# Climbing harvester for coconut palms

**Who needs it, and why**
- An integrator is equipping one plantation. People there climb the palms by hand to cut the bunches, and falls are frequent.
- They want a remote-controlled machine that climbs the trunk and cuts the bunch stalks, with its operator on the ground.
- The integrator supplies the hand controller and the control program, and does the repairs. Motors and blade must come off with hand tools.

**The palms on this site**
- Up to 15 m tall
- Trunk 250 mm across as a rule, 285 mm at the thickest, 205 mm under the crown
- Leaf scars up to 5 mm high
- Stalks up to 40 mm thick, on every side of the crown. Cut points lie up to 600 mm from the trunk's axis and 400 mm above where the machine's body meets the crown.

**Performance**
- Foot to crown in 90 s or less
- Cutter works against 7.5 N
- Body stays within 5° of level
- 12 V, 150 W, 0.4 h of work on one charge

**Handling**
- No more than 17 kg
- Packs into 900 × 900 × 450 mm
- Goes on and off a standing palm from the ground, with no hand force on a latch or lever above 80 N

**Safety**
- Stays where it is when power fails, trunk drive and cutter reach alike
- Can be stopped from the ground and at the machine; releasing a stop restarts nothing
- Can be brought down with a flat battery or dead electronics

**Environment**
- Outdoors, humid air, dust, plant sap, showers

**Volume**
- 10 a year. Processes and suppliers are open.

The designer's answer:

## What the palm asks

The trunk's radius changes by 40 mm between 285 and 205 mm, so whatever grips it must follow. The crown blocks the top, so the body must open sideways. Nominal mass is 13 kg. My sum by groups, with wire, reaches 15.4 kg, so I size on 15.4 kg, or 151 N.

A cut point 600 mm out lies beyond the turret's edge, and one on the far side lies behind the trunk.

## Four choices that set the layout

| Question | Chosen | Alternative at the brief's limits | Why it loses |
|---|---|---|---|
| Climbing | Three driven, sprung wheels | Two clamps that inch up, 300 mm a stroke | 50 strokes in 90 s leave 1.8 s for each, with two regrips |
| Reaching all sides | Arm on a turret that runs round the ring | Arm fixed to the ring | The far cut point is 938 mm from the shoulder, past trunk and crown |
| Staying square to the trunk | Three light sprung guides, with 0.3 kg of arms and wheels together | A second row of driven wheels | Adds 4.1 kg of arms, motors and wheels in place of 0.3: 19.2 kg in all |
| Supply | Pack on the turret, 0.45 kg | 15 m of 3.3 mm² cable | 0.89 kg of copper, and 2.8 V lost at 18 A |

## A ring that opens

The main ring is 25 mm square steel tube, 480 mm outside, in two halves. Ring and turret hinge on one line and open 70° together, which parts the latch eyes by 2 × 502 × sin 35° = 576 mm, for a trunk of 285. A sprung bolt shuts the ring and a pin shuts the turret. The turret's deck has an inner radius of 172 mm, which leaves 29 mm round the thickest trunk; the guides' ears still clear it by 11 mm.

## Grip on a tapering trunk

Each 124 mm wheel hangs on a 96 mm swing arm, pressed in by a torsion spring of 6 mm wire at 0.32 N m a degree. The tyres close from 299 to 181 mm. The force is lowest at the 205 mm neck: 14.0 N m over 87 mm gives 161 N a wheel. Three wheels give 483 N, so with the load shared evenly the climb needs a friction of 151/483 = 0.31. The wheel under the arm, and the weight of the lines to the ground, ask for more.

At the outer stop a spring holds 23.3 N m. A 375 mm bar in the arm's square hole parks the wheel with 62 N, and a plunger keeps it there.

Three wheels at one height cannot hold the ring centred. The guides therefore bear about 140 mm above the axles. They turn with the turret, so they are omni wheels, which roll both up and round the trunk. Each trails below its pivot.

## Going round

Six grooved acetal rollers run on the inner edge of a flat split rack. Its 316 outer teeth mesh with a 20-tooth pinion, 15.8:1. The wheel motors stay on the ring while the battery goes round, so their current crosses by a four-pole conductor rail. A cable loop for 340° would need some 1.2 m of slack beside the bark.

## The arm, axis by axis

The shoulder is 271 mm from the trunk's axis and about 50 mm above the point where the guides' ears meet the crown. The farthest cut point is then hypot(329, 348) = 479 mm away. Links of 430 and 181 mm bring the spindle out to 609 mm, which leaves room to pass the blade over the stalk.

| Axis | Needed | Available |
|---|---|---|
| Wheel | 151 N/3 × 0.062 m = 3.1 N m | 3.5 rated, 10 peak |
| Orbit | 7.5 N × 0.92 m = 6.9 N m | 14 |
| Swivel | 7.5 N × 0.65 m = 4.9 N m | 5.5 |
| Shoulder | about 6 from weight + 4.9 from the cut = 11 N m | 1.33 × 33 × 0.28 = 12 |
| Roll, elbow | 7.5 N × 0.22 m + 0.8 from weight = 2.5 N m | 3.5 each |
| Saw | 7.5 N × 0.0425 m = 0.32 N m | 0.32 rated, 0.6 peak |

All four arm joints are single-start worm stages with a lead angle of 4.8°, so they hold without power while the friction in the mesh stays above 0.08. The shoulder carries most, so it gets module 2, a glass-filled wheel and a stainless worm. Needle bearings take the worms' thrust toward their motors.

The 85 mm blade sits between 30 mm flanges and cuts 27 mm deep.

## Pieces for ten machines a year

Ten a year pays for no moulds or dies.

| Pieces | Material | Process | What it asks of the shape |
|---|---|---|---|
| Ring halves | Steel S235 | Rolled tube | One radius |
| Lugs, wheel brackets, swing arms | Steel S235 | Laser, some bent | Flat blanks; holes reamed in line afterwards |
| Rack halves | Aluminium 6061-T6 | Laser, black anodised | Flat, 5 mm |
| Turret decks, bands, guide forks | Aluminium 5052-H32 | Laser, welded | Sheet that welds |
| Wheels, battery box, lid | PA12 | Powder printed | Ribs and pockets are free |
| Treads | Natural rubber | Cut strip | One seam, bonded and screwed |
| Torsion springs | Spring steel | Coiled | Straight legs |
| Arm tubes | Aluminium 6063-T6 | Sawn, drilled | Plugs where screws clamp |
| Arm root, yoke block, plugs | Aluminium 6061-T6 | Milled from bar | Square stock sizes |
| Worm wheels | PA6; PA6-GF30 at the shoulder; acetal at the swivel | Turned, hobbed | Plain blanks |
| Worms | Acetal; stainless 303 at shoulder and swivel | Turned | Pinned to the motor shafts |
| Wheel axles, swivel shaft | Steel C45 | Turned | Stepped seats |
| Box under the deck | Plywood | Laser | Tenons, glued |

Bought: window-lift gearmotors for the wheels, whose own worms hold the climb; 37 mm gearmotors for the joints; a brushless saw motor with bevel head; bearings, omni wheels, blade, conductor rail, hand station and an 11.1 V, 8 Ah pack of 21700 cells.

## Wires, stops and the way down

The feed runs from the battery box over the turret's hinge to the power board. Arm cables are taped along the links and hang in a loop under the elbow. The stop button on the box and the line to the ground sit in series with the main relay's coil. The line runs 20 m to a hand station, packed with the machine, which has a latching stop switch and a start button. A holding relay drops with either stop, so only a start button brings the drives back. With the relays off, 12 V on a second line drives the wheels down, past pack, fuses and controller.

## Building and servicing it

1. Weld the ring halves, then fit rack and conductor rail.
2. Build the wheel units and hang them with their springs.
3. Build the turret halves with rollers and guides, then the swivel and orbit drives and the boards.
4. Build the arm, setting the elbow's mesh before its tongue is dowelled, and pin it to the yoke. The blade goes on last.
5. On the palm: park the wheels, close ring and turret, let the wheels down with the bar.

A joint motor comes off with its plate or bracket, the roll's after its steady, and one spring pin then frees its worm. The swivel's motor sits in the plywood box, which comes off first, once the power board under it is out of the way. A wheel motor's screws are reached only with the wheel off.

## Against the brief

- **Trunks 205 to 285 mm:** met; tyres span 181 to 299, guides 193 to 298.
- **Leaf scars of 5 mm:** expected to miss on 285 mm trunks, where I estimate that it stalls. To be tested. The wheel motors must be stronger, rated for 4.2 × 17/15.4 = 4.6 N m or more, as the changes may bring the machine to 17 kg; the stall torque for a 5 mm step has to be worked out, and costs current.
- **15 m in 90 s:** to be tested. Rated speed gives 35 rpm × π × 0.124 m = 0.227 m/s, so 66 s, but the wheel under the arm may need up to 4.2 N m for that minute, above its 3.5 rating. The stronger motors must give their 4.6 N m at 26 rpm or more.
- **Cut points:** met for distance, 479 of 609 mm, and up to 499 in the 20° that the turret's 340° leaves out, as the swivel's stop lets the arm cover nearly all of it from one end only. The approach between fronds is to be tested.
- **40 mm stalks:** missed in one pass. They need a second cut from the other side, to be tested. Will the buyer accept that? One pass takes a blade of more than 2 × 40 + 30 = 110 mm and a stronger saw, which loads the shoulder further.
- **7.5 N at the cutter:** to be tested. The saw has nothing spare at rated torque, and the shoulder's 12 N m counts on an efficiency of 28% in its worm stage.
- **Level within 5°:** to be tested; I estimate under 3° with 3 mm scars. The tilt over 5 mm scars still has to be worked out.
- **12 V, 150 W, 0.4 h:** to be tested. Nominal capacity gives 88.8 Wh/150 W = 0.59 h at an average of 150 W, which peaks exceed: saw and arm together are wired for 18 A × 11.1 V = 200 W. Does the buyer mean 150 W as an average or a ceiling? A ceiling takes a lower current limit. The pack is sized for its age: 8 × 11.1 × 0.8 = 71 Wh is left once a fifth is lost, for the 60 needed, where 6 Ah would leave 53.
- **17 kg:** to be weighed with the changes. The estimate is 15.4 kg as drawn, without the lines that hang to the ground and the hand station.
- **Packed size:** met, about 680 × 750 × 370 mm of the 900 × 900 × 450 allowed, which leaves 220 mm beside it for the coiled lines and the hand station.
- **80 N by hand:** met at the bar with 62 N and at the ring's bolt with 21 N; closing the ring takes an estimated 55 N, to be tested.
- **Holding without power:** missed. Every climbing and arm axis has a worm, but the arm's rely on friction in greased meshes, and the wheels on their grip on the bark. The shoulder, roll and elbow motors need brakes that close without power, and the shoulder must carry their weight. The ring needs a toothed catch that bites the bark when it drops faster than the wheels drive it, and that lets go only when they lift it again. The second line must be able to drive them up for that, to be tested wet. The brakes' torque and length, and the catch's teeth and release, have to be worked out.
- **Stops and restart:** met at the machine and from the ground. Either stop, or a torn line, opens the main relay's coil and drops the holding relay. The line's 0.14 mm² cores lose 2 × 20 × 0.0178/0.14 × 0.1 A = 0.5 V of the coil's 11.1.
- **Rescue:** to be tested. The line works past a flat battery or dead electronics, but 15 m of its 0.75 mm² cores lose about 4 V at 6 A. Driving up to free the catch takes about 3 × 4 = 12 A, which would lose 8.5 V, so the cores must be thicker; their size has to be worked out. It still needs the conductor rail's brushes and the wheel motors.
- **Hand tools:** met; one M6 screw holds the blade, and screws and spring pins hold the motors.
- **Showers, dust and sap:** to be tested. The arm's four worm meshes are open and only greased, and wet bark may not give a friction of 0.31, or the 167/483 = 0.35 needed at 17 kg. If they fail, the meshes need covers and the wheels stiffer springs, by no more than 80/62 = 1.29 times for the bar's sake.

The model that follows doesn't yet have the stronger wheel motors, the brakes, the catch or the thicker second line. They have 17 − 15.4 = 1.6 kg between them, less if the buyer counts the lines and the hand station in the 17 kg, and they hold up its release.

design.py (build123d, millimetres) builds the pieces and their assembly, and ends with product, the parts list, where each made piece names the folder of its shop programs. Its other words: bodies: what moves as one, the first standing still; joins: how the copies of a body hold; joints: a tree, each at 0 in the pose drawn; after: joints that move first; holds_by: the pair that keeps a setting, or hand, or load; stops: copies that meet at the end of a range; couples: gears, screws, belts and cables; springs: their two ends; order: each copy with the way it comes from, and how far; show: about six seconds of the product at work; stands: false if it is held, hung or bolted down; mounted: what a wall, door or bench holds; comes_out: pulls right out; yearly: how many are made in a year; spec: the ratings, loads, sizes and flows of such a product; turn: leaves its place by turning; drives: what moves each axis; tools: tool points with their payload; harnesses: wires and cables with their ends, holds and runs, cut to length; tolerances: datums, sizes and fits that matter, by piece. Part 1 of 5:

FILE: design.py
"""Coconut tree climbing harvester.

Three sprung wheels under a hinged steel ring climb the trunk, each driven on its own to keep the ring level. A hinged
turret runs round on that ring, with the battery on one side, the arm on the other, and three sprung guide wheels inside
that centre it. The arm has four open worm stages (swivel, shoulder, roll, elbow) and ends in a circular saw.
"""
from functools import cache
from math import acos, asin, atan2, copysign, cos, degrees, hypot, pi, radians, sin, sqrt, tan

from build123d import *


# ---- Standard sizes
PITCH = {3: 0.5, 4: 0.7, 5: 0.8, 6: 1.0, 8: 1.25, 10: 1.5}  # ISO 261 coarse threads
CLEAR = {3: 3.4, 4: 4.5, 5: 5.5, 6: 6.6}  # ISO 273 medium
CSK_M4 = 9  # ISO 10642 head
BEARING_6001, BEARING_608, BEARING_688 = (12, 17.1, 28, 8), (8, 12.5, 22, 7), (8, 10.6, 16, 5)  # bore, inner ring, outside, width
E_CLIPS = {6: (12, 0.7), 8: (16, 1.0), 10: (20, 1.2)}  # DIN 6799: groove, then outside and thickness
BUSH_ID, BUSH_OD, BUSH_L, BUSH_FLANGE_D, BUSH_FLANGE = 10, 12, 4, 18, 1  # ISO 3547 flanged bush
LEAD_IN, RUNNING, SLIP, PRESS = 0.5, 0.05, 0.02, 0.04
HOUSING_SEAT, ROLLER_SEAT = BEARING_6001[2] + SLIP, BEARING_608[2] - 2 * PRESS  # G7 in aluminium; tight in acetal
SHAFT_SEAT = BEARING_6001[0] + PRESS / 4  # k6
THRUST_BEARING = (6, 19, 4)  # AXK 0619 between two AS washers: bore, outside, width
BORE_RING_D, BORE_RING_T = 23, 1  # DIN 472 for a 22 mm bore: groove, thickness
STOP_NUT, PLUNGER_NUT = (8, 14, 6.5), (10, 17, 8)  # DIN 928 square weld nuts: thread, across, height
SQUARE_DRIVE = 12.9  # ISO 1174, 1/2 inch
DOWEL_D, DOWEL_L, DOWEL_DEPTH = 3, 12, 8  # ISO 2338, and its blind hole
GLAND_THREAD, GLAND_PITCH, GLAND_STUD, GLAND_H = 12, 1.5, 8, 18  # EN 62444 cable gland

# ---- Trunk, and the ring's height on it
TRUNK_D, TRUNK_H, BOLE_D, BOLE_H = 250, 900, 296, 190
NECK_D, NECK_Z = 205, (640, 760)  # it thins toward the crown
CROWN_R, CROWN_H, BUNCH_AT, BUNCH_R, STALK_Z, STALK_D, NUT_D = 180, 110, -40, 350, 1030, 22, 110
RING_Z = 330

# ---- Main ring; heights from here on count from its underside
RING_R, TUBE, TUBE_WALL = 240, 25, 1.5
RING_MID = RING_R - TUBE / 2
RING_ARC = 179.8
HINGE_R, HINGE_D, HINGE_PLAY, LATCH_PLAY, GATE_OPEN = 251, 8, 0.04, 0.08, 70  # hinge in front, latch behind
LUG_T, LUG_EYE, LUG_ARC, NOSE_REACH, NOSE_R = 4, 10, 10, 14, 4
FORK_Z, KNUCKLE_Z = (-2, 18.5), (2.4, 14.1)
RING_GRIP = FORK_Z[1] + LUG_T
LATCH_TIP, LATCH_NOSE, LATCH_STROKE, LATCH_L, LATCH_STEP, LATCH_STEM, LATCH_THREAD = RING_GRIP + 1, 2, 22, 31.5, 6, 5, 7  # a sprung bolt under the gate
BARREL_D, BARREL_BORE, BARREL_Z, BARREL_FLOOR, KNOB_D, KNOB_H = 13, 8.2, -51, 3, 20, 18  # DIN 319 ball knob
LATCH_WIRE, LATCH_COIL_D, LATCH_TURNS, LATCH_FREE = 0.8, 7.8, 16, 50  # 6.5 N shut, 21 N drawn
LATCH_FITTED = LATCH_TIP - LATCH_L - BARREL_Z - BARREL_FLOOR
RAMP_R, RAMP_T, RAMP_ROOT, RAMP_LAND, RAMP_L, RAMP_RISE, RAMP_PLAY = 218, 3, 12, 33, 53, 8, 0.2
MODULE, BACKLASH = 1.5, 0.3
RACK_TEETH, PINION_TEETH, RACK_IN, RACK_T, SPLIT_GAP = 316, 20, 198, 5, 0.3
RACK_SCREWS, NUT_PORT = (-85.5, -28.5, 28.5, 85.5), 12  # a socket reaches each nut from below, and rain runs out there
RAIL_T, RAIL_Z, RAIL_H, TRACK_W, TRACK_Z = 6, 1.5, 22, 3.8, (5, 10, 15, 20)  # conductor rail: a pole for each wheel, and their common
INDEX_AT, INDEX_W, INDEX_OUT, INDEX_H, MAGNET_Z = 184, 36, 263, 24, 19

# ---- Wheel units: x outward, y along the axle
UNITS = ((186, -1), (306, 1), (66, 1))  # place round the trunk, and the side the motor is on
DROOP = {-1: 23, 1: 4}  # motor cans below level
WHEEL_TURN = (18, 184, 0)
PIVOT_R, PIVOT_DROP, LEG_L = 205, 23, 96
WHEEL_D, WHEEL_W, TYRE_T, RIM_T, SIPES = 124, 48, 4, 4, 20
SIPE_L, SIPE_W, SIPE_Y, SIPE_ANGLE = 18, 4, 11.5, 55
SEAM_SCREWS, SEAM_SCREW_D, SEAM_SINK = [(a, z) for a in (8, 352) for z in (-12, 12)], 3, 1
SWING = degrees(asin((PIVOT_R - TRUNK_D / 2 - WHEEL_D / 2) / LEG_L))
SWING_OUT, SWING_IN = -4, 33  # the tyres close from 299 to 181 mm: 12 mm a wheel to spare on a trunk of 205
AXLE_Z = RING_Z - PIVOT_DROP - LEG_L * cos(radians(SWING))
BRACKET_T, BRACKET_X, BRACKET_IN = 3, (-17, 35), 33.3
SWING_T, SWING_IN_W, SPRING_SEAT, WEB_Z = 4, 28, 20, (-33, -11)
STOP_R, STOP_AT, STOP_SLOT = 22, -10, 8.4
PARK_R, PARK_AT, PARK_HOLE, PLUNGER_HOLE = 30, -58, 8, 10.5  # a plunger holds each wheel back while the ring is latched
LEVER_R, LEVER_AT, LEVER_EAR = 49, -38, 13  # a 375 mm breaker bar in this ear parks the wheel and lets it down with 62 N
PLUNGER_PIN, PLUNGER_THREAD, PLUNGER_HEX, PLUNGER_STROKE = 7, 10, 6, 7
SPRING_WIRE, SPRING_R, SPRING_TURNS, SPRING_PITCH, SPRING_LEG = 6, 15, 7, 6.3, 30
SPRING_FREE = 58  # 0.32 N m a degree: 195 N a wheel on this trunk, 160 N on its neck, 142 N at the inner stop


def splay(seat, coil, leg=SPRING_LEG):
    """The angle between a spring's leg and the web that its tip bears on; coil is the outer radius."""
    return degrees(asin(seat / hypot(leg, coil)) - atan2(coil, leg))


SPRING_SPLAY = splay(SPRING_SEAT, SPRING_R + SPRING_WIRE / 2)
SPRING_WRAP = 360 * SPRING_TURNS + 90 - SWING - 2 * SPRING_SPLAY
SPRING_L = SPRING_PITCH * SPRING_WRAP / 360
MANDREL_D, MANDREL_BORE, MANDREL_L = 22, 10.2, 55
HOUSING_D, HOUSING_L, FLANGE_D, FLANGE_T, FLANGE_R, LIP_D, LIP_T = 35, 26, 54, 5, 22, 24, 2
FLANGE_SCREWS, SPACER_L, SPACER_BORE = (30, 150, 270), 7.8, 12.2
BEARING_Z = (LIP_T, LIP_T + BEARING_6001[3] + SPACER_L)
HOUSING_Y = SWING_IN_W - HOUSING_L
AXLE_D, COLLAR_D, AXLE_FLATS, AXLE_SQUARE = 12, 16, 11, 8
AXLE_NOSE, HUB_SEAT, AXLE_NECK, AXLE_END, AXLE_THREAD = -12, 0, 32, 46, 11
HUB_T, WHEEL_BOLTS, WHEEL_WEB, WHEEL_BOSS = 6, 55, -18, -22
LIFT_BOSS_R, LIFT_BOSSES, LIFT_OFFSET, LIFT_MID = 41, (105, 225, 345), 30, 17  # window-lift gearmotor

# ---- Turret
DECK_IN, DECK_OUT, DECK_Z, DECK_T = 172, 204, 66, 4
DECK_TOP = DECK_Z + DECK_T
BAND_R, BAND_T, BAND_Z, BAND_ARC, BAND_PORT_D, BAND_PORT_Z = 201, 2, 35, 179, 14, 50
ARM_WINDOW, BATTERY_WINDOW = (68, 85, 56, 62), (-84, -75, 48, 61)  # in each band's front: from, to, bottom, top
ARM_BOLT, BATTERY_BOLT, BAND_BOLT_Z = 72, -87, 50
ROLLER_ROOT, ROLLER_D, ROLLER_H, ROLLER_GROOVE, ROLLER_LEAD_IN, ROLLER_LIP = 28, 36, 13, RACK_T + 0.6, 1, 18
ROLLER_R, ROLLER_Z, ROLLERS = RACK_IN - ROLLER_ROOT / 2, TUBE + RACK_T / 2, (-72, 0, 72)
POST_D, POST_L, POST_JOURNAL, POST_THREAD = 12, DECK_Z - ROLLER_Z - BEARING_608[3] / 2, 6.8, 14
POST_HOLE = 6.2  # wide, so that each roller is set against the rack
STRAP_SCREWS = ((-12, 187), (-36, 184))
COLLECTOR_AT, COLLECTOR_R, HANGER_W, HANGER_FOOT, HANGER_SCREW_Y = 150, 192, 28, 20, 8
CABLE_LUG_AT, CABLE_LUG_R = 137, 188
SHEET_T = 2
BASE_X, BASE_Y, BASE_Z, PLY = (-328, -268), 95, 12, 6
BASE_SCREWS = [(x, y) for x in (-315, -285) for y in (-84, 84)]  # sunk flush, clear of the power board's pins
LINE_EYE, RESCUE_D = (-317, 106), 5.6
PORT_D, PORT_X, PORT_Z = 20, -303, 44
LINE_D, LINE_SQUEEZE, LINE_CLIP_AT, LINE_CLIP_REACH, LINE_CLIP_T = 3.4, 0.2, (-308, 24), 8, 1.2
BOARD_T, BOARD_LIFT = 1.6, 6
CONTROL_SIZE, CONTROL_Z, CONTROL_HOLES = (176, 50), 42, [(x, y) for x in (-78, 78) for y in (-20, 20)] + [(0, -20)]
POWER_SIZE, POWER_X, POWER_HOLES = (186, 58), -298, [(x, y) for x in (-73, 73) for y in (-24, 19)]
AERIAL_AT, MOTOR_PLUG_X, MOTOR_PLUG_Y = (66, -12), (-64, -43, -19, 5, 29), 16
PINION_R, PINION_Z, PINION_W, PINION_HUB_D, PINION_L, PINION_SCREW = MODULE * (RACK_TEETH + PINION_TEETH) / 2, 26.8, 5, 18, 13.2, 9
ORBIT_BOX_H, ORBIT_SCREWS = 25, [(x, y) for x in (-9, 9) for y in (-9, 24)]  # 370 worm gearmotor

# ---- Guides: x outward, y along the axle. Omni wheels trail under pivots on the turret, and roll both up and round the trunk
GUIDE_AT = (164, 307, 50)  # two on the battery's side: the 33 N left over take up two thirds of the folded arm's moment
GUIDE_R, GUIDE_RISE, GUIDE_L = 168, 16, 65
GUIDE_D, GUIDE_W, GUIDE_ROW, GUIDE_BARREL = 48, 28, 7, 12
GUIDE_REACH = sqrt(((TRUNK_D + GUIDE_BARREL) / 2) ** 2 - GUIDE_ROW**2) + (GUIDE_D - GUIDE_BARREL) / 2
GUIDE_LEAN = degrees(asin((GUIDE_R - GUIDE_REACH) / GUIDE_L))
GUIDE_OUT, GUIDE_IN, GUIDE_CRANK = -4.4, 47, 25  # from plumb: the wheels close from 298 to 193 mm; the wheel's angle to its arm's web
GUIDE_T, GUIDE_IN_W, GUIDE_EAR_W, GUIDE_SPRING_SEAT, GUIDE_HORN = 4, 18.5, 23.8, 15.5, 3
GUIDE_WEB, GUIDE_NOTCH, GUIDE_TOE, GUIDE_FOOT, GUIDE_HEAD = (12, 29), 6, 11, 18, 15.5
GUIDE_WIRE, GUIDE_COIL_R, GUIDE_TURNS, GUIDE_PITCH, GUIDE_LEG, GUIDE_MANDREL_D, GUIDE_MANDREL_L = 4.5, 11, 6, 4.8, 26, 16, 36
GUIDE_FREE = 34  # 0.16 N m a degree: 88 N a wheel on this trunk, 36 N on its neck; 55 N at the latch's knob shuts the ring
GUIDE_SPLAY = splay(GUIDE_SPRING_SEAT, GUIDE_COIL_R + GUIDE_WIRE / 2, GUIDE_LEG)
GUIDE_WRAP = 360 * GUIDE_TURNS + 180 + GUIDE_CRANK - GUIDE_LEAN - GUIDE_SPLAY
GUIDE_COIL_L = GUIDE_PITCH * GUIDE_WRAP / 360

# ---- Battery box
BOX_X, BOX_W, BOX_L, BOX_Z, BOX_H, BOX_WALL, BOX_FLOOR, LID_T = 222, 58, 150, 34, 84, 2.5, 4, 4
BOX_MID = BOX_X + BOX_W / 2
BOX_LONG, BOX_OFF = BOX_L + 9, (0, -4.5)  # it runs on by 9 at the pack's end
LID_SCREWS = [(x, y) for x in (-23.5, 23.5) for y in (-78.5, 69.5)]
BOX_SCREWS, CRADLE_W, CRADLE_FOOT, CRADLE_SCREWS = ((14, 12), (14, 36)), 96, 200, ((208, -36), (208, 36))
SHELF_WINDOW, SHELF_WINDOW_AT, BACK_WINDOW = (26, 38), (BOX_MID - 4, -17), (52, 18)  # they lighten the cradle
STAY_Y, STAY_W, STAY_FOOT, STAY_KNEE, STAY_RISE, STAY_TOP, STAY_SCREW_X, STAY_SCREW_Z = 58, 28, 168, 187, 103, 117, 175, 111
GATE_KEEPER_R, GATE_KEEPER_T = 239.3, 5
GASKET_T, GASKET_GAP = 1, 0.8
PACK_SIZE, PACK_Y = (44, 66, 75), -38.5  # 3S2P of 21700 cells
STOP_Z, FUSE_AT, GLAND_AT, START_AT, START_D, START_L = 60, (-8, 20), (42, 58), (-10, 41), 12, 14

# ---- Worm stages
SWIVEL_GEAR, SHOULDER_GEAR, SMALL_GEAR = (1.5, 35, 0.15), (2, 33, 0.2), (1.5, 30, 0.3)  # module, teeth, backlash
WORM_QUOTIENT = 12  # a worm's pitch diameter in modules
WORM_ANGLE = degrees(atan2(1, WORM_QUOTIENT))  # 4.8 degrees: it holds while the friction in the mesh stays above 0.08
SWIVEL_CENTRES, SHOULDER_CENTRES, SMALL_CENTRES = (module * (teeth / cos(radians(WORM_ANGLE)) + WORM_QUOTIENT) / 2
                                                   for module, teeth, _ in (SWIVEL_GEAR, SHOULDER_GEAR, SMALL_GEAR))
WORM_L, WORM_HUB_D, WORM_TAIL_D, WORM_TAIL, WORM_BEVEL, WORM_FLOAT = 24, 14, 9, 27, 2.5, 0.1
LONG_WORM, SHORT_WORM, SHOULDER_REACH = 42, 34, 44  # middle of the thread to the motor's face
SWIVEL_W, SHOULDER_W, SMALL_W, GEAR_HUB_D, GEAR_HUB_L, CROSS_PIN = 11, 15.8, 14, 28, 11, 4
SWIVEL_PIN_Z, GEAR_PIN_Z = (SWIVEL_W + GEAR_HUB_L) / 2, (SMALL_W + GEAR_HUB_L) / 2
MOTOR_D, MOTOR_L, MOTOR_BOSS, MOTOR_PCD, SHAFT_D, SHAFT_L, SHAFT_PIN, SHAFT_PIN_Z = 37, 50, 12, 28, 6, 20, 2.5, 13
MOUNT_T, MOUNT_W, MOUNT_RISE, MOUNT_FOOT, MOUNT_SCREW, MOUNT_SCREW_Y = 3, 38, SMALL_CENTRES - TUBE / 2, 16, 11, 6

# ---- Arm, and its pose
SWIVEL_AT, SHOULDER_Z = (-264, -60), 147
HEADING, DIP, ROLL, BEND = -51, 23, 30, 98
SWIVEL_END, SHOULDER_END, ROLL_END = -120, 100, 90  # stops against overtravel, which no axis touches in use
TARGET_D, TARGET_H, TARGET_SEAT, TARGET_TIGHT, REED_L, REED_W, REED_T = 4, 2, 4.1, 3.9, 12, 5, 3  # a magnet in each worm wheel closes a reed switch in this pose
SWIVEL_TARGET_R, SHOULDER_TARGET_R, ROLL_TARGET_X, ELBOW_TARGET_R = 10, 26, 89.5, 12
STOP_PIN, SWIVEL_STOP_R, SWIVEL_STOP_D, SHOULDER_STOP_R, ROLL_STOP_R, BUFFER_D, BUFFER_T = 5, 32.5, 8.5, 24, 22, 26, 8
ROLL_STOP_HOLE = 3.97  # a 5/32 inch reamer: tight on the hardened pin
SWIVEL_Z = DECK_Z - MOUNT_T - MOUNT_RISE
SWIVEL_HOUSING_Z, SWIVEL_FOOT, SWIVEL_STEADY_W, SWIVEL_STEADY_Z, SWIVEL_STEADY_SCREW, MESH_SLOT = 50, 27.5, 22, 18, 11, 1
YOKE_Z, YOKE_H, YOKE_W, YOKE_X, YOKE_SCREW_X, YOKE_SCREW_Y, YOKE_SCREW_Z, YOKE_PLATE_T = 77, 10, 29.4, (-38, 23), (-23, 9.8), 11, 5, 6
POST_T, POST_W, YOKE_THREAD, YOKE_DOWEL_X, PLATE_DOWEL_Y, PLATE_FOOT = 6, 22, 7, (0, -15), 5.5, 34
ROOT_L, ROOT_SLOT, ROOT_SLOT_W, ROOT_SLOT_R, DRIVE_PIN, DRIVE_PINS = 85.5, 41, 16, 5.5, 5, ((22, -6.5), (22, 6.5))
ROLL_X, ROLL_BUSH_OD, ROLL_BUSH_L, ROLL_BUSH_X, ROLL_LIP_D, OIL_X = 104, 15, 20, (42.5, 62.5), 12.5, 62.5
ROLL_SHAFT_X, ROLL_HEAD_D, ROLL_PIN_X = (39, 142), 14.6, 127
ROLL_MOUNT_SCREWS = [(x, y) for x in (60, 75) for y in (-8.5, 8.5)]
ROLL_STEADY_T, ROLL_STEADY_SCREWS = 5, ((67.5, -9.5), (81.5, -9.5))
UPPER_L, UPPER_X = 430, (112, 404)
PLUG_W, PLUG_L, ROLL_PLUG_L, ELBOW_PLUG_L, PLUG_TOP_X = 21.8, 36, 30, 31, (6, 22)
PLUG_SIDE_X = PLUG_L - MOUNT_FOOT + MOUNT_SCREW
PLUG_DOWELS = ((5, 7), (23, -7))  # reamed through tongue, tube and plug with the elbow's mesh set
TONGUE_T, ELBOW_PIN_D, SLEEVE_D, SLEEVE_Z, ELBOW_HUB_D, ELBOW_HUB_Z, ELBOW_SCREW_X = 4, 8, 12, (-41, 9.9), 32, (-13.5, 8.5), 11.5
ELBOW_COLLAR, ELBOW_THREAD, SLEEVE_COLLAR_D = 2.5, 8.5, 15
FORE_DROP, FORE_X = 26, (-17, 196)
SAW_AT, SAW_PLATE_T, SAW_NOSE, SHIELD_X, TAB_DROP = (178, 34), 2.5, 15, (200, 222), 42
SAW_MOTOR_D, SAW_HEAD_L, SAW_MOTOR_L, SAW_BOSS, SAW_SCREWS = 28, 26, 96, 17.7, ((-18, -8), (-18, 8))  # behind the forearm
SAW_SHAFT_D, SAW_SHAFT_L, SAW_SHAFT_THREAD = 10, 18.5, 14
ARBOR_Z, ARBOR_HUB_D, ARBOR_HUB_L, ARBOR_SEAT, ARBOR_L, ARBOR_FLANGE_D = 3.5, 20, 6, 8, 16, 30
BLADE_D, BLADE_T, BLADE_KERF, BLADE_BORE, BLADE_TEETH = 85, 1, 1.6, 15, 36  # it cuts 27 deep, down to its flanges
DOME_H, DOME_TOP_D, DOME_RECESS = 10, 18, 7.5
TAPE_W, TAPE_T, UPPER_TAPES, FORE_TAPES = 14, 0.4, (228, 322), (42, 132)
UPPER_CABLE, FORE_CABLE = 7.8, 7.7
CLIP_BORE, CLIP_RISE, ROOT_CLIP_X, UPPER_CLIP_X, RING_CLIP_AT = 9.5, 6.3, 54, 152, 250


# ---- Drawing helpers
def polar(r, angle):
    return r * cos(radians(angle)), r * sin(radians(angle))


def turned(x, y, angle):
    return polar(hypot(x, y), degrees(atan2(y, x)) + angle)


def outline(corners, plane=Plane.XY):
    """A face bounded by a band drawn anticlockwise round circles (x, y, r): r = 0 is a sharp corner, r < 0 a hollow one."""
    runs = []
    for (x0, y0, r0), (x1, y1, r1) in zip(corners, corners[1:] + corners[:1]):
        out = atan2(y1 - y0, x1 - x0) - acos((r0 - r1) / hypot(x1 - x0, y1 - y0))
        runs.append((Vector(x0 + r0 * cos(out), y0 + r0 * sin(out)), Vector(x1 + r1 * cos(out), y1 + r1 * sin(out))))
    edges = []
    for (a, b), (c, _) in zip(runs, runs[1:] + runs[:1]):
        edges.append(Edge.make_line(a, b))
        if (c - b).length > 1e-6:
            edges.append(Edge.make_tangent_arc(b, b - a, c))
    return plane * Face(Wire(edges))


def half_section(points):
    """The (radius, z) section of a piece that is turned about z."""
    return Face(Wire.make_polygon([(r, 0, z) for r, z in points]))


def stepped(start, *steps, bore=0):
    """The (radius, z) points of a shaft from z = start through steps of (diameter, end), with a lead-in at both ends."""
    points, z = [], start
    for d, end in steps:
        points += [(d / 2, z), (d / 2, end)]
        z = end
    (r0, z0), (r1, z1) = points[0], points[-1]
    return [(bore / 2, z0), (r0 - LEAD_IN, z0), (r0, z0 + LEAD_IN), *points[1:-1], (r1, z1 - LEAD_IN), (r1 - LEAD_IN, z1), (bore / 2, z1)]


def folded(points, t, plane):
    """The edge view of sheet t thick, whose middle runs through the points, with bends of inner radius t."""
    ways = [(Vector(b) - Vector(a)).normalized() for a, b in zip(points, points[1:])]
    sides = []
    for side in (1, -1):
        right = [Vector(w.Y, -w.X) for w in ways]
        row = [(*(Vector(points[0]) + right[0] * side * t / 2),)[:2] + (0,)]
        for k, p in enumerate(points[1:-1]):
            turn = 1 if ways[k].cross(ways[k + 1]).Z > 0 else -1
            centre = Vector(p) - (right[k] + right[k + 1]) * (turn * 1.5 * t / (1 + right[k].dot(right[k + 1])))
            row.append((centre.X, centre.Y, 2 * t if turn == side else -t))
        row.append((*(Vector(points[-1]) + right[-1] * side * t / 2),)[:2] + (0,))
        sides += row[::side]
    return outline(sides, plane)


def hole(d, depth, at, along=(0, 0, -1), point=False):
    """Drills the piece that is being built; a blind hole ends in the drill's point."""
    plane = Plane(at, z_dir=along)
    add(Solid.make_cylinder(d / 2, depth, plane), mode=Mode.SUBTRACT)
    if point:
        add(Solid.make_cone(d / 2, 0, 0.3 * d, plane.offset(depth)), mode=Mode.SUBTRACT)


def blind_thread(d, depth, at, along=(0, 0, -1)):
    hole(d, depth, at, along)
    hole(d - PITCH[d], depth + 2 * PITCH[d], at, along, point=True)


def target_seat(place, d=TARGET_SEAT):
    """A magnet's pocket, along the place's z."""
    hole(d, TARGET_H, place.position, Plane(place).z_dir, point=True)


def rod(d, length, at=(0, 0, 0), along=(0, 0, 1)):
    add(Solid.make_cylinder(d / 2, length, Plane(at, z_dir=along)))


def block(x, y, z, mode=Mode.ADD):
    add(Solid.make_box(x[1] - x[0], y[1] - y[0], z[1] - z[0], Plane((x[0], y[0], z[0]))), mode=mode)


def gear_face(module, teeth, backlash, helix=0):
    """Involute teeth of 20 degrees, one of them on +x."""
    pitch = module * teeth / 2 / cos(radians(helix))
    pressure = atan2(tan(radians(20)), cos(radians(helix)))
    base, root, tip = pitch * cos(pressure), pitch - 1.25 * module, pitch + module
    foot = max(base, root)

    def half(r):
        a = acos(min(base / r, 1))
        return degrees(pi / 2 / teeth - backlash / 4 / pitch + tan(pressure) - pressure - tan(a) + a)

    edges = []
    for k in range(teeth):
        mid = 360 * k / teeth
        for side in (-1, 1):
            flank = [polar(r, mid + side * half(r)) for r in (foot, (foot + tip) / 2, tip)]
            edges.append(Edge.make_three_point_arc(*flank) if teeth < 100 else Edge.make_line(flank[0], flank[2]))
            if foot > root:
                edges.append(Edge.make_line(polar(root, mid + side * half(root)), flank[0]))
        edges.append(Edge.make_line(polar(tip, mid - half(tip)), polar(tip, mid + half(tip))))
        edges.append(Edge.make_line(polar(root, mid + half(root)), polar(root, mid + 360 / teeth - half(root))))
    return Face(Wire(edges))


def pitch_radius(gear):
    module, teeth, _ = gear
    return module * teeth / 2 / cos(radians(WORM_ANGLE))


def worm_teeth(gear, width):
    """The toothed rim of a worm wheel about z = 0, its teeth slanted to the worm's lead angle."""
    twist = degrees(width / WORM_QUOTIENT / pitch_radius(gear))
    face = Pos(0, 0, -width / 2) * Rot(0, 0, -twist / 2) * gear_face(*gear, WORM_ANGLE)
    return Solid.extrude_linear_with_rotation(face, (0, 0, -width / 2), (0, 0, width), twist)


MOTOR_SCREWS = [polar(MOTOR_PCD / 2, a) for a in (45, 135, 225, 315)]


def motor_seat(plane, t=MOUNT_T):
    """The holes for a 37 mm gear motor whose face lies on the plane."""
    hole(MOTOR_BOSS + 0.3, t, plane.origin, plane.z_dir)
    for spot in MOTOR_SCREWS:
        hole(CLEAR[3], t, plane.from_local_coords(spot), plane.z_dir)


# ---- Main ring
def make_ring_half():
    with BuildPart() as p:
        with BuildSketch(Plane.XZ.rotated((0, 0, -RING_ARC / 2))):
            with Locations((RING_MID, TUBE / 2)):
                Rectangle(TUBE, TUBE)
                Rectangle(TUBE - 2 * TUBE_WALL, TUBE - 2 * TUBE_WALL, mode=Mode.SUBTRACT)
        revolve(axis=Axis.Z, revolution_arc=RING_ARC)
        for a in RACK_SCREWS:
            hole(CLEAR[4], TUBE_WALL, (*polar(RING_MID, a), TUBE))
            hole(NUT_PORT, TUBE_WALL, (*polar(RING_MID, a), TUBE_WALL))
    return p.part


def make_ring_lug():
    """An eye on the hinge line; its nose meets the other half when the ring stands open."""
    touch = degrees(acos((HINGE_R**2 + NOSE_REACH**2 - (RING_R + NOSE_R) ** 2) / (2 * HINGE_R * NOSE_REACH)))
    dx, dy = polar(NOSE_REACH, 180 + touch + GATE_OPEN)
    with BuildPart() as p:
        with BuildSketch():
            add(outline([(HINGE_R, 0, LUG_EYE), (HINGE_R + dx, dy, NOSE_R), (HINGE_R, 0, LUG_EYE), (*polar(RING_R + 4, LUG_ARC), 0),
                         (*polar(RING_R - 2, LUG_ARC), 0), (*polar(RING_R - 2, 2), 0)]))
            Circle(RING_R, mode=Mode.SUBTRACT)
        extrude(amount=LUG_T / 2, both=True)
        hole(HINGE_D, LUG_T, (HINGE_R, 0, LUG_T / 2))
    return p.part


def make_latch_ramp():
    """It stands out of the gate's tube along x, enters the other half's, and lifts the gate into line before the lugs meet."""
    root, land = TUBE / 2 - TUBE_WALL, TUBE / 2 - TUBE_WALL - RAMP_PLAY
    with BuildPart() as p:
        with BuildSketch():
            Polygon((-RAMP_ROOT, 0), (RAMP_L, 0), (RAMP_L, land - RAMP_RISE), (RAMP_LAND, land), (0, land), (-2, root), (-RAMP_ROOT, root), align=None)
            mirror(about=Plane.XZ)
        extrude(amount=RAMP_T)
    return p.part


def make_rack_half():
    """Teeth outside for the orbit pinion, a plain edge inside for the turret's rollers. It parts in two tooth gaps."""
    half_pitch = 180 / RACK_TEETH
    with BuildPart() as p:
        extrude(gear_face(MODULE, RACK_TEETH, BACKLASH), RACK_T, dir=(0, 0, 1))
        hole(2 * RACK_IN, RACK_T, (0, 0, RACK_T))
        split(bisect_by=Plane.YZ.rotated((0, 0, half_pitch)).offset(SPLIT_GAP))
        with Locations([(*polar(RING_MID, a + half_pitch), RACK_T) for a in RACK_SCREWS]):
            CounterSinkHole(CLEAR[4] / 2, CSK_M4 / 2, counter_sink_angle=90)
    return p.part


def pin_profile(d, grip, groove):
    """A headed pin with a DIN 6799 groove; the head lies below z = 0."""
    slot = grip + E_CLIPS[groove][1] + 0.1
    return stepped(-2.5, (round(d) + 5, 0), (d, grip), (groove, slot), (d, slot + 2.5))


RING_PIN = (HINGE_D - HINGE_PLAY, RING_GRIP - FORK_Z[0] + 0.5, 6)
TURRET_PIN = (HINGE_D - HINGE_PLAY, 2 * DECK_T + 0.5, 6)
SWING_PIN = (BUSH_ID - RUNNING, 2 * (BRACKET_IN + BRACKET_T) + 0.6, 8)
GUIDE_PIN = (BUSH_ID - RUNNING, 2 * (GUIDE_EAR_W + GUIDE_T) + 0.6, 8)
GUIDE_AXLE = (BEARING_688[0] - 1.5 * SLIP, 2 * (GUIDE_IN_W + GUIDE_T) + 0.6, 6)


def make_pin(d, grip, groove):
    with BuildPart() as p:
        revolve(half_section(pin_profile(d, grip, groove)), Axis.Z)
    return p.part


LATCH_R = (HINGE_D - LATCH_PLAY) / 2
BOLT_PROFILE = [*stepped(BARREL_Z - LATCH_THREAD, (LATCH_STEM, BARREL_Z + BARREL_FLOOR + LATCH_STROKE), (LATCH_STEP, LATCH_TIP - LATCH_L), (2 * LATCH_R, LATCH_TIP))[:-3],
                (LATCH_R, LATCH_TIP - LATCH_NOSE), (LATCH_R - LATCH_NOSE / 2, LATCH_TIP), (0, LATCH_TIP)]
BARREL_PROFILE = stepped(BARREL_Z, (BARREL_D, FORK_Z[0]), bore=LATCH_STEM + 0.1)


def make_latch_bolt():
    """It springs up through the four lugs. Its knob stops on the barrel, and so keeps its nose under the orbit drive; its step ends the stroke."""
    with BuildPart() as p:
        revolve(half_section(BOLT_PROFILE), Axis.Z)
    return p.part


def make_latch_barrel():
    """Welded under the gate's lower lug."""
    with BuildPart() as p:
        revolve(half_section(BARREL_PROFILE), Axis.Z)
        hole(BARREL_BORE, FORK_Z[0] - BARREL_Z - BARREL_FLOOR, (0, 0, FORK_Z[0]))
    return p.part


def make_latch_spring():
    with BuildPart() as p:
        rod(LATCH_COIL_D, LATCH_FITTED)
        hole(LATCH_COIL_D - 2 * LATCH_WIRE, LATCH_FITTED, (0, 0, LATCH_FITTED))
    return p.part


def make_index_block():
    """It carries the magnet that marks the turret's home, where both rings open together."""
    with BuildPart() as p:
        block((RING_R - 2, INDEX_OUT), (-INDEX_W / 2, INDEX_W / 2), (0, INDEX_H))
        fillet(p.edges().filter_by(Axis.Z).group_by(Axis.X)[-1], 6)
        hole(2 * RING_R, INDEX_H, (0, 0, INDEX_H))
        block((RING_R + 3, INDEX_OUT - 5), (-INDEX_W / 2 + 3, INDEX_W / 2 - 3), (0, INDEX_H - 3), Mode.SUBTRACT)
        hole(6.2, 3, (INDEX_OUT, 0, MAGNET_Z), (-1, 0, 0))
    return p.part


# ---- Wheel units
def make_wheel_bracket():
    """A channel under the ring; the pivot is its y axis."""
    mid, top, knee = BRACKET_IN + BRACKET_T / 2, PIVOT_DROP - BRACKET_T / 2, PIVOT_DROP - 3 * BRACKET_T
    x0, x1 = BRACKET_X
    stop, park = polar(STOP_R, STOP_AT), polar(PARK_R, PARK_AT)
    with BuildPart() as p:
        extrude(folded([(-mid, knee), (-mid, top), (mid, top), (mid, knee)], BRACKET_T, Plane.YZ.offset(x0)), x1 - x0, dir=(1, 0, 0))
        for y in (-mid, mid):
            extrude(outline([(x0, knee, 0), (0, 0, 12), (*park, 12.5), (x1, knee, 0)], Plane.XZ.offset(y)), BRACKET_T / 2, both=True)
        for d, (x, z) in ((BUSH_ID, (0, 0)), (STOP_SLOT, stop), (PLUNGER_HOLE, park)):
            hole(d, 4 * mid, (x, -2 * mid, z), (0, 1, 0))
    return p.part


def make_swing_arm(side):
    """A fork on the pivot (y axis). One cheek runs down to carry axle and motor; spring, stop, plunger and bar all act at that cheek."""
    mid, web, knee = SWING_IN_W + SWING_T / 2, -SPRING_SEAT - SWING_T / 2, -SPRING_SEAT + SWING_T + 1
    low, high = WEB_Z
    first, last = STOP_AT + SWING_OUT, STOP_AT + SWING_IN
    spare = degrees((STOP_SLOT - STOP_NUT[0]) / 2 / STOP_R)
    bosses = [Vector(0, -LEG_L) + polar(LIFT_BOSS_R, a - DROOP[side] + SWING) for a in LIFT_BOSSES]
    flange = [Vector(0, -LEG_L) + polar(FLANGE_R, a) for a in FLANGE_SCREWS]
    head = [(0, 0, 13), (knee, high, 0), (knee, low, 0)]
    leg = [(knee - 3, low - 10, -4), *[(s.X, s.Y, 8) for s in (bosses if side > 0 else bosses[1:])], (53, -66, -24),
           (*polar(LEVER_R, LEVER_AT), LEVER_EAR), (*polar(STOP_R, last), 9)]
    with BuildPart() as p:
        extrude(folded([(knee, -mid), (web, -mid), (web, mid), (knee, mid)], SWING_T, Plane.XY.offset(low)), high - low, dir=(0, 0, 1))
        extrude(outline(head + [(0, low + 6, 6)], Plane.XZ.offset(side * mid)), SWING_T / 2, both=True)
        with BuildSketch(Plane.XZ.offset(-side * mid)):
            add(outline(head + leg))
            for d, spots in ((CLEAR[6], bosses), (CLEAR[4], flange), (LIP_D, [(0, -LEG_L)]), (PARK_HOLE, [polar(PARK_R, PARK_AT + SWING_OUT)])):
                with Locations(spots):
                    Circle(d / 2, mode=Mode.SUBTRACT)
            SlotArc(Edge.make_circle(STOP_R, start_angle=first + spare, end_angle=last - spare), STOP_SLOT, mode=Mode.SUBTRACT)
            with PolarLocations(LEVER_R, 1, LEVER_AT):
                RectangleRounded(SQUARE_DRIVE, SQUARE_DRIVE, 0.5, mode=Mode.SUBTRACT)
        extrude(amount=SWING_T / 2, both=True)
        hole(BUSH_OD, 4 * mid, (0, -2 * mid, 0), (0, 1, 0))
    return p.part


def make_torsion_spring(hand, wire=SPRING_WIRE, r=SPRING_R, pitch=SPRING_PITCH, length=SPRING_L, leg=SPRING_LEG):
    """Coils about z, right-handed for hand 1 and left-handed for -1; the first leg comes in along hand times y."""
    with BuildPart() as p:
        with BuildLine():
            coil = Helix(pitch, length, r, lefthand=hand < 0)
        with BuildSketch(Plane(coil @ 0, z_dir=(0, hand, 0))):
            Circle(wire / 2)
        sweep(path=coil, is_frenet=True)
        for end in p.faces().filter_by(GeomType.PLANE):
            extrude(end, leg)
    return p.part


MANDREL_PROFILE = stepped(0, (MANDREL_D, MANDREL_L), bore=MANDREL_BORE)
GUIDE_MANDREL_PROFILE = stepped(0, (GUIDE_MANDREL_D, GUIDE_MANDREL_L), bore=MANDREL_BORE)


def make_spring_mandrel(profile=MANDREL_PROFILE):
    with BuildPart() as p:
        revolve(half_section(profile), Axis.Z)
    return p.part


WHEEL_FLANGE_Z, SWIVEL_FLANGE_Z = HOUSING_L - FLANGE_T, DECK_TOP - SWIVEL_HOUSING_Z


def housing_profile(flange_z):
    steps = [(HOUSING_D, flange_z), (FLANGE_D, flange_z + FLANGE_T), (HOUSING_D, HOUSING_L)]
    return stepped(0, *steps[:2 if flange_z + FLANGE_T == HOUSING_L else 3], bore=LIP_D)


def make_housing(flange_z):
    """A cup into which a shaft slides with its two 6001 bearings; the tapped flange is at that height."""
    with BuildPart() as p:
        revolve(half_section(housing_profile(flange_z)), Axis.Z)
        hole(HOUSING_SEAT, HOUSING_L - LIP_T, (0, 0, HOUSING_L))
        chamfer(p.edges().filter_by(GeomType.CIRCLE).group_by(Axis.Z)[-1].sort_by(SortBy.RADIUS)[0], LEAD_IN)
        for a in FLANGE_SCREWS:
            hole(4, FLANGE_T, (*polar(FLANGE_R, a), flange_z + FLANGE_T))
    return p.part


SPACER_PROFILE = stepped(0, (COLLAR_D, SPACER_L), bore=SPACER_BORE)


def make_bearing_spacer():
    """Between the inner rings, so that they are pressed home with no load on the balls."""
    with BuildPart() as p:
        revolve(half_section(SPACER_PROFILE), Axis.Z)
    return p.part


AXLE_GROOVE = SWING_IN_W + 0.2
AXLE_PROFILE = stepped(AXLE_NOSE, (COLLAR_D, HOUSING_Y + LIP_T), (SHAFT_SEAT, AXLE_GROOVE), (10, AXLE_GROOVE + 1.3), (SHAFT_SEAT, AXLE_END))


def make_axle():
    """z = 0 is the wheel's middle. A square enters the motor, two flats drive the hub bar."""
    with BuildPart() as p:
        revolve(half_section(AXLE_PROFILE), Axis.Z)
        with BuildSketch(Plane.XY.offset(AXLE_NECK)):
            Circle(AXLE_D)
            Rectangle(AXLE_SQUARE, AXLE_SQUARE, mode=Mode.SUBTRACT)
        extrude(amount=AXLE_END - AXLE_NECK, mode=Mode.SUBTRACT)
        with BuildSketch(Plane.XY.offset(AXLE_NOSE)):
            Circle(COLLAR_D)
            Rectangle(COLLAR_D + 2, AXLE_FLATS, mode=Mode.SUBTRACT)
        extrude(amount=HUB_SEAT - AXLE_NOSE, mode=Mode.SUBTRACT)
        blind_thread(6, AXLE_THREAD, (0, 0, AXLE_NOSE), (0, 0, 1))
    return p.part


def axle_eye(play):
    with BuildSketch() as s:
        Circle((COLLAR_D + play) / 2)
        Rectangle(2 * COLLAR_D, AXLE_FLATS + play, mode=Mode.INTERSECT)
    return s.sketch


def make_hub_bar():
    with BuildPart() as p:
        extrude(outline([(-WHEEL_BOLTS / 2, 0, 8), (0, 0, 13), (WHEEL_BOLTS / 2, 0, 8), (0, 0, 13)]), HUB_T)
        extrude(axle_eye(0.2), HUB_T, mode=Mode.SUBTRACT)
        for x in (-WHEEL_BOLTS / 2, WHEEL_BOLTS / 2):
            hole(6, HUB_T, (x, 0, HUB_T))
    return p.part


def make_wheel():
    """A dished drum, open toward the motor, with four bosses under the tyre's seam."""
    r, half, pad = WHEEL_D / 2 - TYRE_T, WHEEL_W / 2, HUB_SEAT - HUB_T
    with BuildPart() as p:
        revolve(half_section([(0, WHEEL_BOSS), (11, WHEEL_BOSS), (14, WHEEL_WEB), (40, WHEEL_WEB), (42, WHEEL_WEB - 3), (49, WHEEL_WEB - 3),
                              (51, -half), (r, -half), (r, half), (r - RIM_T, half), (r - RIM_T, WHEEL_WEB + 4), (0, WHEEL_WEB + 4)]), Axis.Z)
        with BuildSketch(Plane.XY.offset(WHEEL_WEB)):
            SlotCenterToCenter(WHEEL_BOLTS, 20)
            with PolarLocations(0, 3, 30, 180):
                Rectangle(2 * r - RIM_T, 3)
        extrude(amount=pad - WHEEL_WEB)
        extrude(Pos(0, 0, AXLE_NOSE - 0.6) * axle_eye(0.4), half, mode=Mode.SUBTRACT)
        for x in (-WHEEL_BOLTS / 2, 0, WHEEL_BOLTS / 2):
            hole(CLEAR[6], half, (x, 0, 0))
        for a, z in SEAM_SCREWS:
            rod(8, 7, (*polar(r - 1, a), z), polar(-1, a))
            hole(0.75 * SEAM_SCREW_D, 8, (*polar(r, a), z), polar(-1, a))
    return p.part


def make_tyre():
    """A strip of belting rubber with herringbone slots, bonded round the wheel; both its ends are screwed down."""
    with BuildPart() as p:
        Cylinder(WHEEL_D / 2, WHEEL_W)
        Hole(WHEEL_D / 2 - TYRE_T)
        with BuildSketch(*[Plane.YZ.rotated((0, 0, 360 * (k + 0.5) / SIPES)).offset(WHEEL_D / 2) for k in range(1, SIPES - 1)]):
            for side in (-1, 1):
                with Locations((0, side * SIPE_Y)):
                    SlotOverall(SIPE_L, SIPE_W, rotation=side * SIPE_ANGLE)
        extrude(amount=-2 * TYRE_T, mode=Mode.SUBTRACT)
        for a, z in SEAM_SCREWS:
            hole(SEAM_SCREW_D, 2 * TYRE_T, (*polar(WHEEL_D / 2 + 1, a), z), polar(-1, a))
    return p.part


# ---- Guides
def make_guide_ear():
    """It stands on the deck with its heel in a corner of the notch, and is welded there; the pivot is z. Its head guards the spring."""
    top, under = -GUIDE_RISE, -GUIDE_RISE - DECK_T
    with BuildPart() as p:
        extrude(outline([(0, 0, GUIDE_HEAD), (-2, under + 2, 2), (GUIDE_NOTCH, under, 0), (GUIDE_NOTCH, top, 0), (GUIDE_FOOT, top, 0)]), GUIDE_T / 2, both=True)
        hole(BUSH_ID, GUIDE_T, (0, 0, GUIDE_T / 2))
    return p.part


def make_guide_cheek():
    """One side of a guide's fork; the pivot is z, and the web lies along x. Its back meets the notch in the deck, and its toe lands on the deck."""
    (x0, x1), seat = GUIDE_WEB, -GUIDE_SPRING_SEAT
    back = [(*turned(GUIDE_NOTCH + x, z - GUIDE_RISE, 90 - GUIDE_CRANK + GUIDE_OUT), r) for x, z, r in ((3, -15, 4), (0, -DECK_T - 2, 0), (2.5, 5.5, -2.5))]
    toe = turned(GUIDE_TOE, GUIDE_HORN - GUIDE_RISE, 90 - GUIDE_CRANK + GUIDE_IN)
    eye = polar(GUIDE_L, -GUIDE_CRANK)
    with BuildPart() as p:
        extrude(outline([(0, 0, 11), (x0 - 4, seat - GUIDE_T, 0), (x0, seat - GUIDE_T, 0), (x0, seat, 0), (x1 + 1, seat, 0), (*eye, 8), *back, (*toe, GUIDE_HORN)]),
                GUIDE_T / 2, both=True)
        for d, centre in ((BUSH_OD, (0, 0)), (BEARING_688[0], eye)):
            hole(d, GUIDE_T, (*centre, GUIDE_T / 2))
    return p.part


def make_guide_web():
    """It lies in the steps of both cheeks, and the spring's leg bears on it."""
    with BuildPart() as p:
        block(GUIDE_WEB, (-GUIDE_IN_W - GUIDE_T, GUIDE_IN_W + GUIDE_T), (0, GUIDE_T))
    return p.part


GUIDE_SPACER_PROFILE = stepped(0, (11, GUIDE_IN_W - GUIDE_W / 2 - 0.3), bore=BEARING_688[0] + 0.1)


def make_guide_spacer():
    with BuildPart() as p:
        revolve(half_section(GUIDE_SPACER_PROFILE), Axis.Z)
    return p.part


def make_guide_spring():
    return make_torsion_spring(1, GUIDE_WIRE, GUIDE_COIL_R, GUIDE_PITCH, GUIDE_COIL_L, GUIDE_LEG)


# ---- Turret
def deck_ring(turn):
    """Half of the turret's flat ring about that direction, with the holes for its roller posts, and for each guide a notch and a slot for the spring's leg."""
    with BuildSketch() as s:
        Circle(DECK_OUT)
        Circle(DECK_IN, mode=Mode.SUBTRACT)
        split(bisect_by=Plane.YZ.rotated((0, 0, turn)).offset(SPLIT_GAP))
        with Locations([polar(ROLLER_R, turn + a) for a in ROLLERS]):
            Circle(POST_HOLE / 2, mode=Mode.SUBTRACT)
        for x, y, width in ((GUIDE_NOTCH, 0, 2 * (GUIDE_EAR_W + GUIDE_T)), (GUIDE_COIL_R + GUIDE_WIRE / 2, GUIDE_COIL_L / 2, GUIDE_WIRE + 0.5)):
            with Locations([Rot(0, 0, a) * Pos(GUIDE_R + x, y) for a in GUIDE_AT]):
                Rectangle(GUIDE_FOOT, width, align=(Align.MAX, Align.CENTER), mode=Mode.SUBTRACT)
    return s.sketch


HANGER_SCREWS = [Vector(COLLECTOR_R - 13, y).rotate(Axis.Z, COLLECTOR_AT) for y in (-HANGER_SCREW_Y, HANGER_SCREW_Y)]
SWIVEL_MOUNT_SCREWS = [Vector(SWIVEL_AT) + (x - SWIVEL_CENTRES, LONG_WORM - MOUNT_SCREW) for x in (-MOUNT_SCREW_Y, MOUNT_SCREW_Y)]
SWIVEL_STEADY_SPOT = Vector(SWIVEL_AT) - (SWIVEL_CENTRES, SWIVEL_STEADY_SCREW)
SWIVEL_STOP = Vector(SWIVEL_AT) + polar(-SWIVEL_STOP_R, HEADING + SWIVEL_END - 2 * degrees(asin((STOP_PIN + SWIVEL_STOP_D) / 4 / SWIVEL_STOP_R)))
SWIVEL_SCREWS = [Vector(SWIVEL_AT) + polar(FLANGE_R, a) for a in FLANGE_SCREWS]
STRAP_SPOTS = [(x, side * y) for side in (1, -1) for x, y in STRAP_SCREWS]


def make_arm_deck():
    """The turret's left half, with the platform for the arm. The swivel's mesh is set in three slots."""
    with BuildPart() as p:
        with BuildSketch():
            add(outline([(BASE_X[0] + 3, -BASE_Y + 3, 3), (-DECK_IN + 6, -BASE_Y, 0), (-DECK_IN + 6, BASE_Y, 0),
                         (LINE_EYE[0] + 17, BASE_Y + 6, -6), (*LINE_EYE, 11)]))
            Circle(DECK_OUT - 6, mode=Mode.SUBTRACT)
            add(deck_ring(180))
            for d, spots in ((HOUSING_D + 0.3, [SWIVEL_AT]), (GLAND_THREAD + 0.2, [LINE_EYE]), (CLEAR[4], SWIVEL_SCREWS), (5, [SWIVEL_STOP]),
                             (CLEAR[3], [(x - PINION_R, y) for x, y in ORBIT_SCREWS]),
                             (4, BASE_SCREWS + STRAP_SPOTS + HANGER_SCREWS + [polar(CABLE_LUG_R, CABLE_LUG_AT)])):
                with Locations(spots):
                    Circle(d / 2, mode=Mode.SUBTRACT)
            with Locations(*SWIVEL_MOUNT_SCREWS, SWIVEL_STEADY_SPOT):
                SlotCenterToCenter(MESH_SLOT, CLEAR[4], mode=Mode.SUBTRACT)
        extrude(amount=DECK_T)
    return p.part


def make_battery_deck():
    """The turret's right half, with the eyes for hinge and latch and the shelf for the battery's cradle."""
    with BuildPart() as p:
        with BuildSketch():
            add(outline([(SPLIT_GAP, DECK_IN, 0), (40, DECK_IN, 0), (0, HINGE_R, LUG_EYE), (SPLIT_GAP, DECK_OUT + 8, 0)]))
            mirror(about=Plane.XZ)
            with Locations((DECK_IN, 0)):
                RectangleRounded(2 * (BOX_X - 7 - DECK_IN), CRADLE_W, 3)
            Circle(DECK_OUT - 6, mode=Mode.SUBTRACT)
            add(deck_ring(0))
            for d, spots in ((HINGE_D, [(0, -HINGE_R), (0, HINGE_R)]), (4, [*CRADLE_SCREWS, (STAY_SCREW_X, -STAY_Y), (STAY_SCREW_X, STAY_Y)])):
                with Locations(spots):
                    Circle(d / 2, mode=Mode.SUBTRACT)
        extrude(amount=DECK_T)
    return p.part


def make_band(window, bolt, port=False):
    """The skirt that stiffens a deck and hides its rollers."""
    start, end, low, high = window
    with BuildPart() as p:
        with BuildSketch(Plane.XZ.rotated((0, 0, -BAND_ARC / 2))):
            with Locations((BAND_R, BAND_Z)):
                Rectangle(BAND_T, DECK_Z - BAND_Z, align=(Align.MAX, Align.MIN))
        revolve(axis=Axis.Z, revolution_arc=BAND_ARC)
        with BuildSketch(Plane.XZ.rotated((0, 0, start))):
            with Locations((BAND_R, (low + high) / 2)):
                Rectangle(4 * BAND_T, high - low)
        revolve(axis=Axis.Z, revolution_arc=end - start, mode=Mode.SUBTRACT)
        hole(CLEAR[6], BAND_R + 1, (0, 0, BAND_BOLT_Z), polar(1, bolt))
        if port:
            hole(BAND_PORT_D, BAND_R + 1, (0, 0, BAND_PORT_Z), polar(1, COLLECTOR_AT - 180))
    return p.part

def make_turret_strap():
    with BuildPart() as p:
        extrude(outline([(*STRAP_SCREWS[1], 8), (*STRAP_SCREWS[0], 8), (0, HINGE_R, LUG_EYE)]), DECK_T / 2, both=True)
        hole(HINGE_D, DECK_T, (0, HINGE_R, DECK_T / 2))
        for spot in STRAP_SCREWS:
            hole(CLEAR[4], DECK_T, (*spot, DECK_T / 2))
    return p.part


ROLLER_PROFILE = stepped(-ROLLER_H / 2, (ROLLER_D, -ROLLER_GROOVE / 2), (ROLLER_ROOT, ROLLER_GROOVE / 2), (ROLLER_D, ROLLER_H / 2), bore=ROLLER_LIP)


def make_roller():
    """The groove's bevelled lips ride over the rack's joints. Its bearing lies between a lip and a retaining ring."""
    with BuildPart() as p:
        revolve(half_section(ROLLER_PROFILE), Axis.Z)
        chamfer(p.edges().filter_by(GeomType.CIRCLE).group_by(SortBy.RADIUS)[-1].sort_by(Axis.Z)[1:3], ROLLER_LEAD_IN)
        hole(BORE_RING_D, BORE_RING_T + 0.1, (0, 0, BEARING_608[3] / 2), (0, 0, 1))
        hole(ROLLER_SEAT, (ROLLER_H + BEARING_608[3]) / 2, (0, 0, ROLLER_H / 2))
        chamfer(p.edges().filter_by(GeomType.CIRCLE).group_by(Axis.Z)[-1].sort_by(SortBy.RADIUS)[0], LEAD_IN)
    return p.part


POST_PROFILE = stepped(-POST_JOURNAL, (BEARING_608[0], 0), (POST_D, POST_L))


def make_roller_post():
    with BuildPart() as p:
        revolve(half_section(POST_PROFILE), Axis.Z)
        blind_thread(5, POST_THREAD, (0, 0, POST_L))
        blind_thread(5, POST_THREAD, (0, 0, -POST_JOURNAL), (0, 0, 1))
    return p.part


def make_collector_hanger():
    x, z = COLLECTOR_R - SHEET_T / 2, DECK_Z - SHEET_T / 2
    with BuildPart() as p:
        extrude(folded([(COLLECTOR_R - HANGER_FOOT, z), (x, z), (x, RAIL_Z)], SHEET_T, Plane.XZ), HANGER_W / 2, both=True)
        for y in (-HANGER_SCREW_Y, HANGER_SCREW_Y):
            hole(CLEAR[4], SHEET_T, (COLLECTOR_R - 13, y, DECK_Z))
            hole(CLEAR[3], SHEET_T, (COLLECTOR_R, 1.25 * y, RAIL_Z + RAIL_H / 2), (-1, 0, 0))
        for d, z in ((11, RAIL_Z + RAIL_H / 2), (BAND_PORT_D, BAND_PORT_Z)):
            hole(d, SHEET_T, (COLLECTOR_R, 0, z), (-1, 0, 0))
    return p.part


def make_cable_lug():
    with BuildPart() as p:
        extrude(folded([(-6, SHEET_T / 2), (11, SHEET_T / 2), (11, 17)], SHEET_T, Plane.YZ), 9, both=True)
        fillet(p.edges().filter_by(Axis.Y).group_by(Axis.Z)[-1], 2)
        hole(CLEAR[4], SHEET_T, (0, 0, SHEET_T))
        hole(CLEAR[4], SHEET_T, (0, 10, 10.5), (0, 1, 0))
    return p.part


def make_orbit_pinion():
    with BuildPart() as p:
        extrude(gear_face(MODULE, PINION_TEETH, BACKLASH), PINION_W, dir=(0, 0, 1))
        rod(PINION_HUB_D, PINION_L)
        hole(SHAFT_D, PINION_L, (0, 0, PINION_L))
        hole(4, PINION_HUB_D / 2, (PINION_HUB_D / 2, 0, PINION_SCREW), (-1, 0, 0))
    return p.part


# The plywood box round the swivel drive: each panel lies flat, and they meet in open tenons.
BASE_W, BASE_H, TENON = BASE_X[1] - BASE_X[0], DECK_Z - BASE_Z, 20
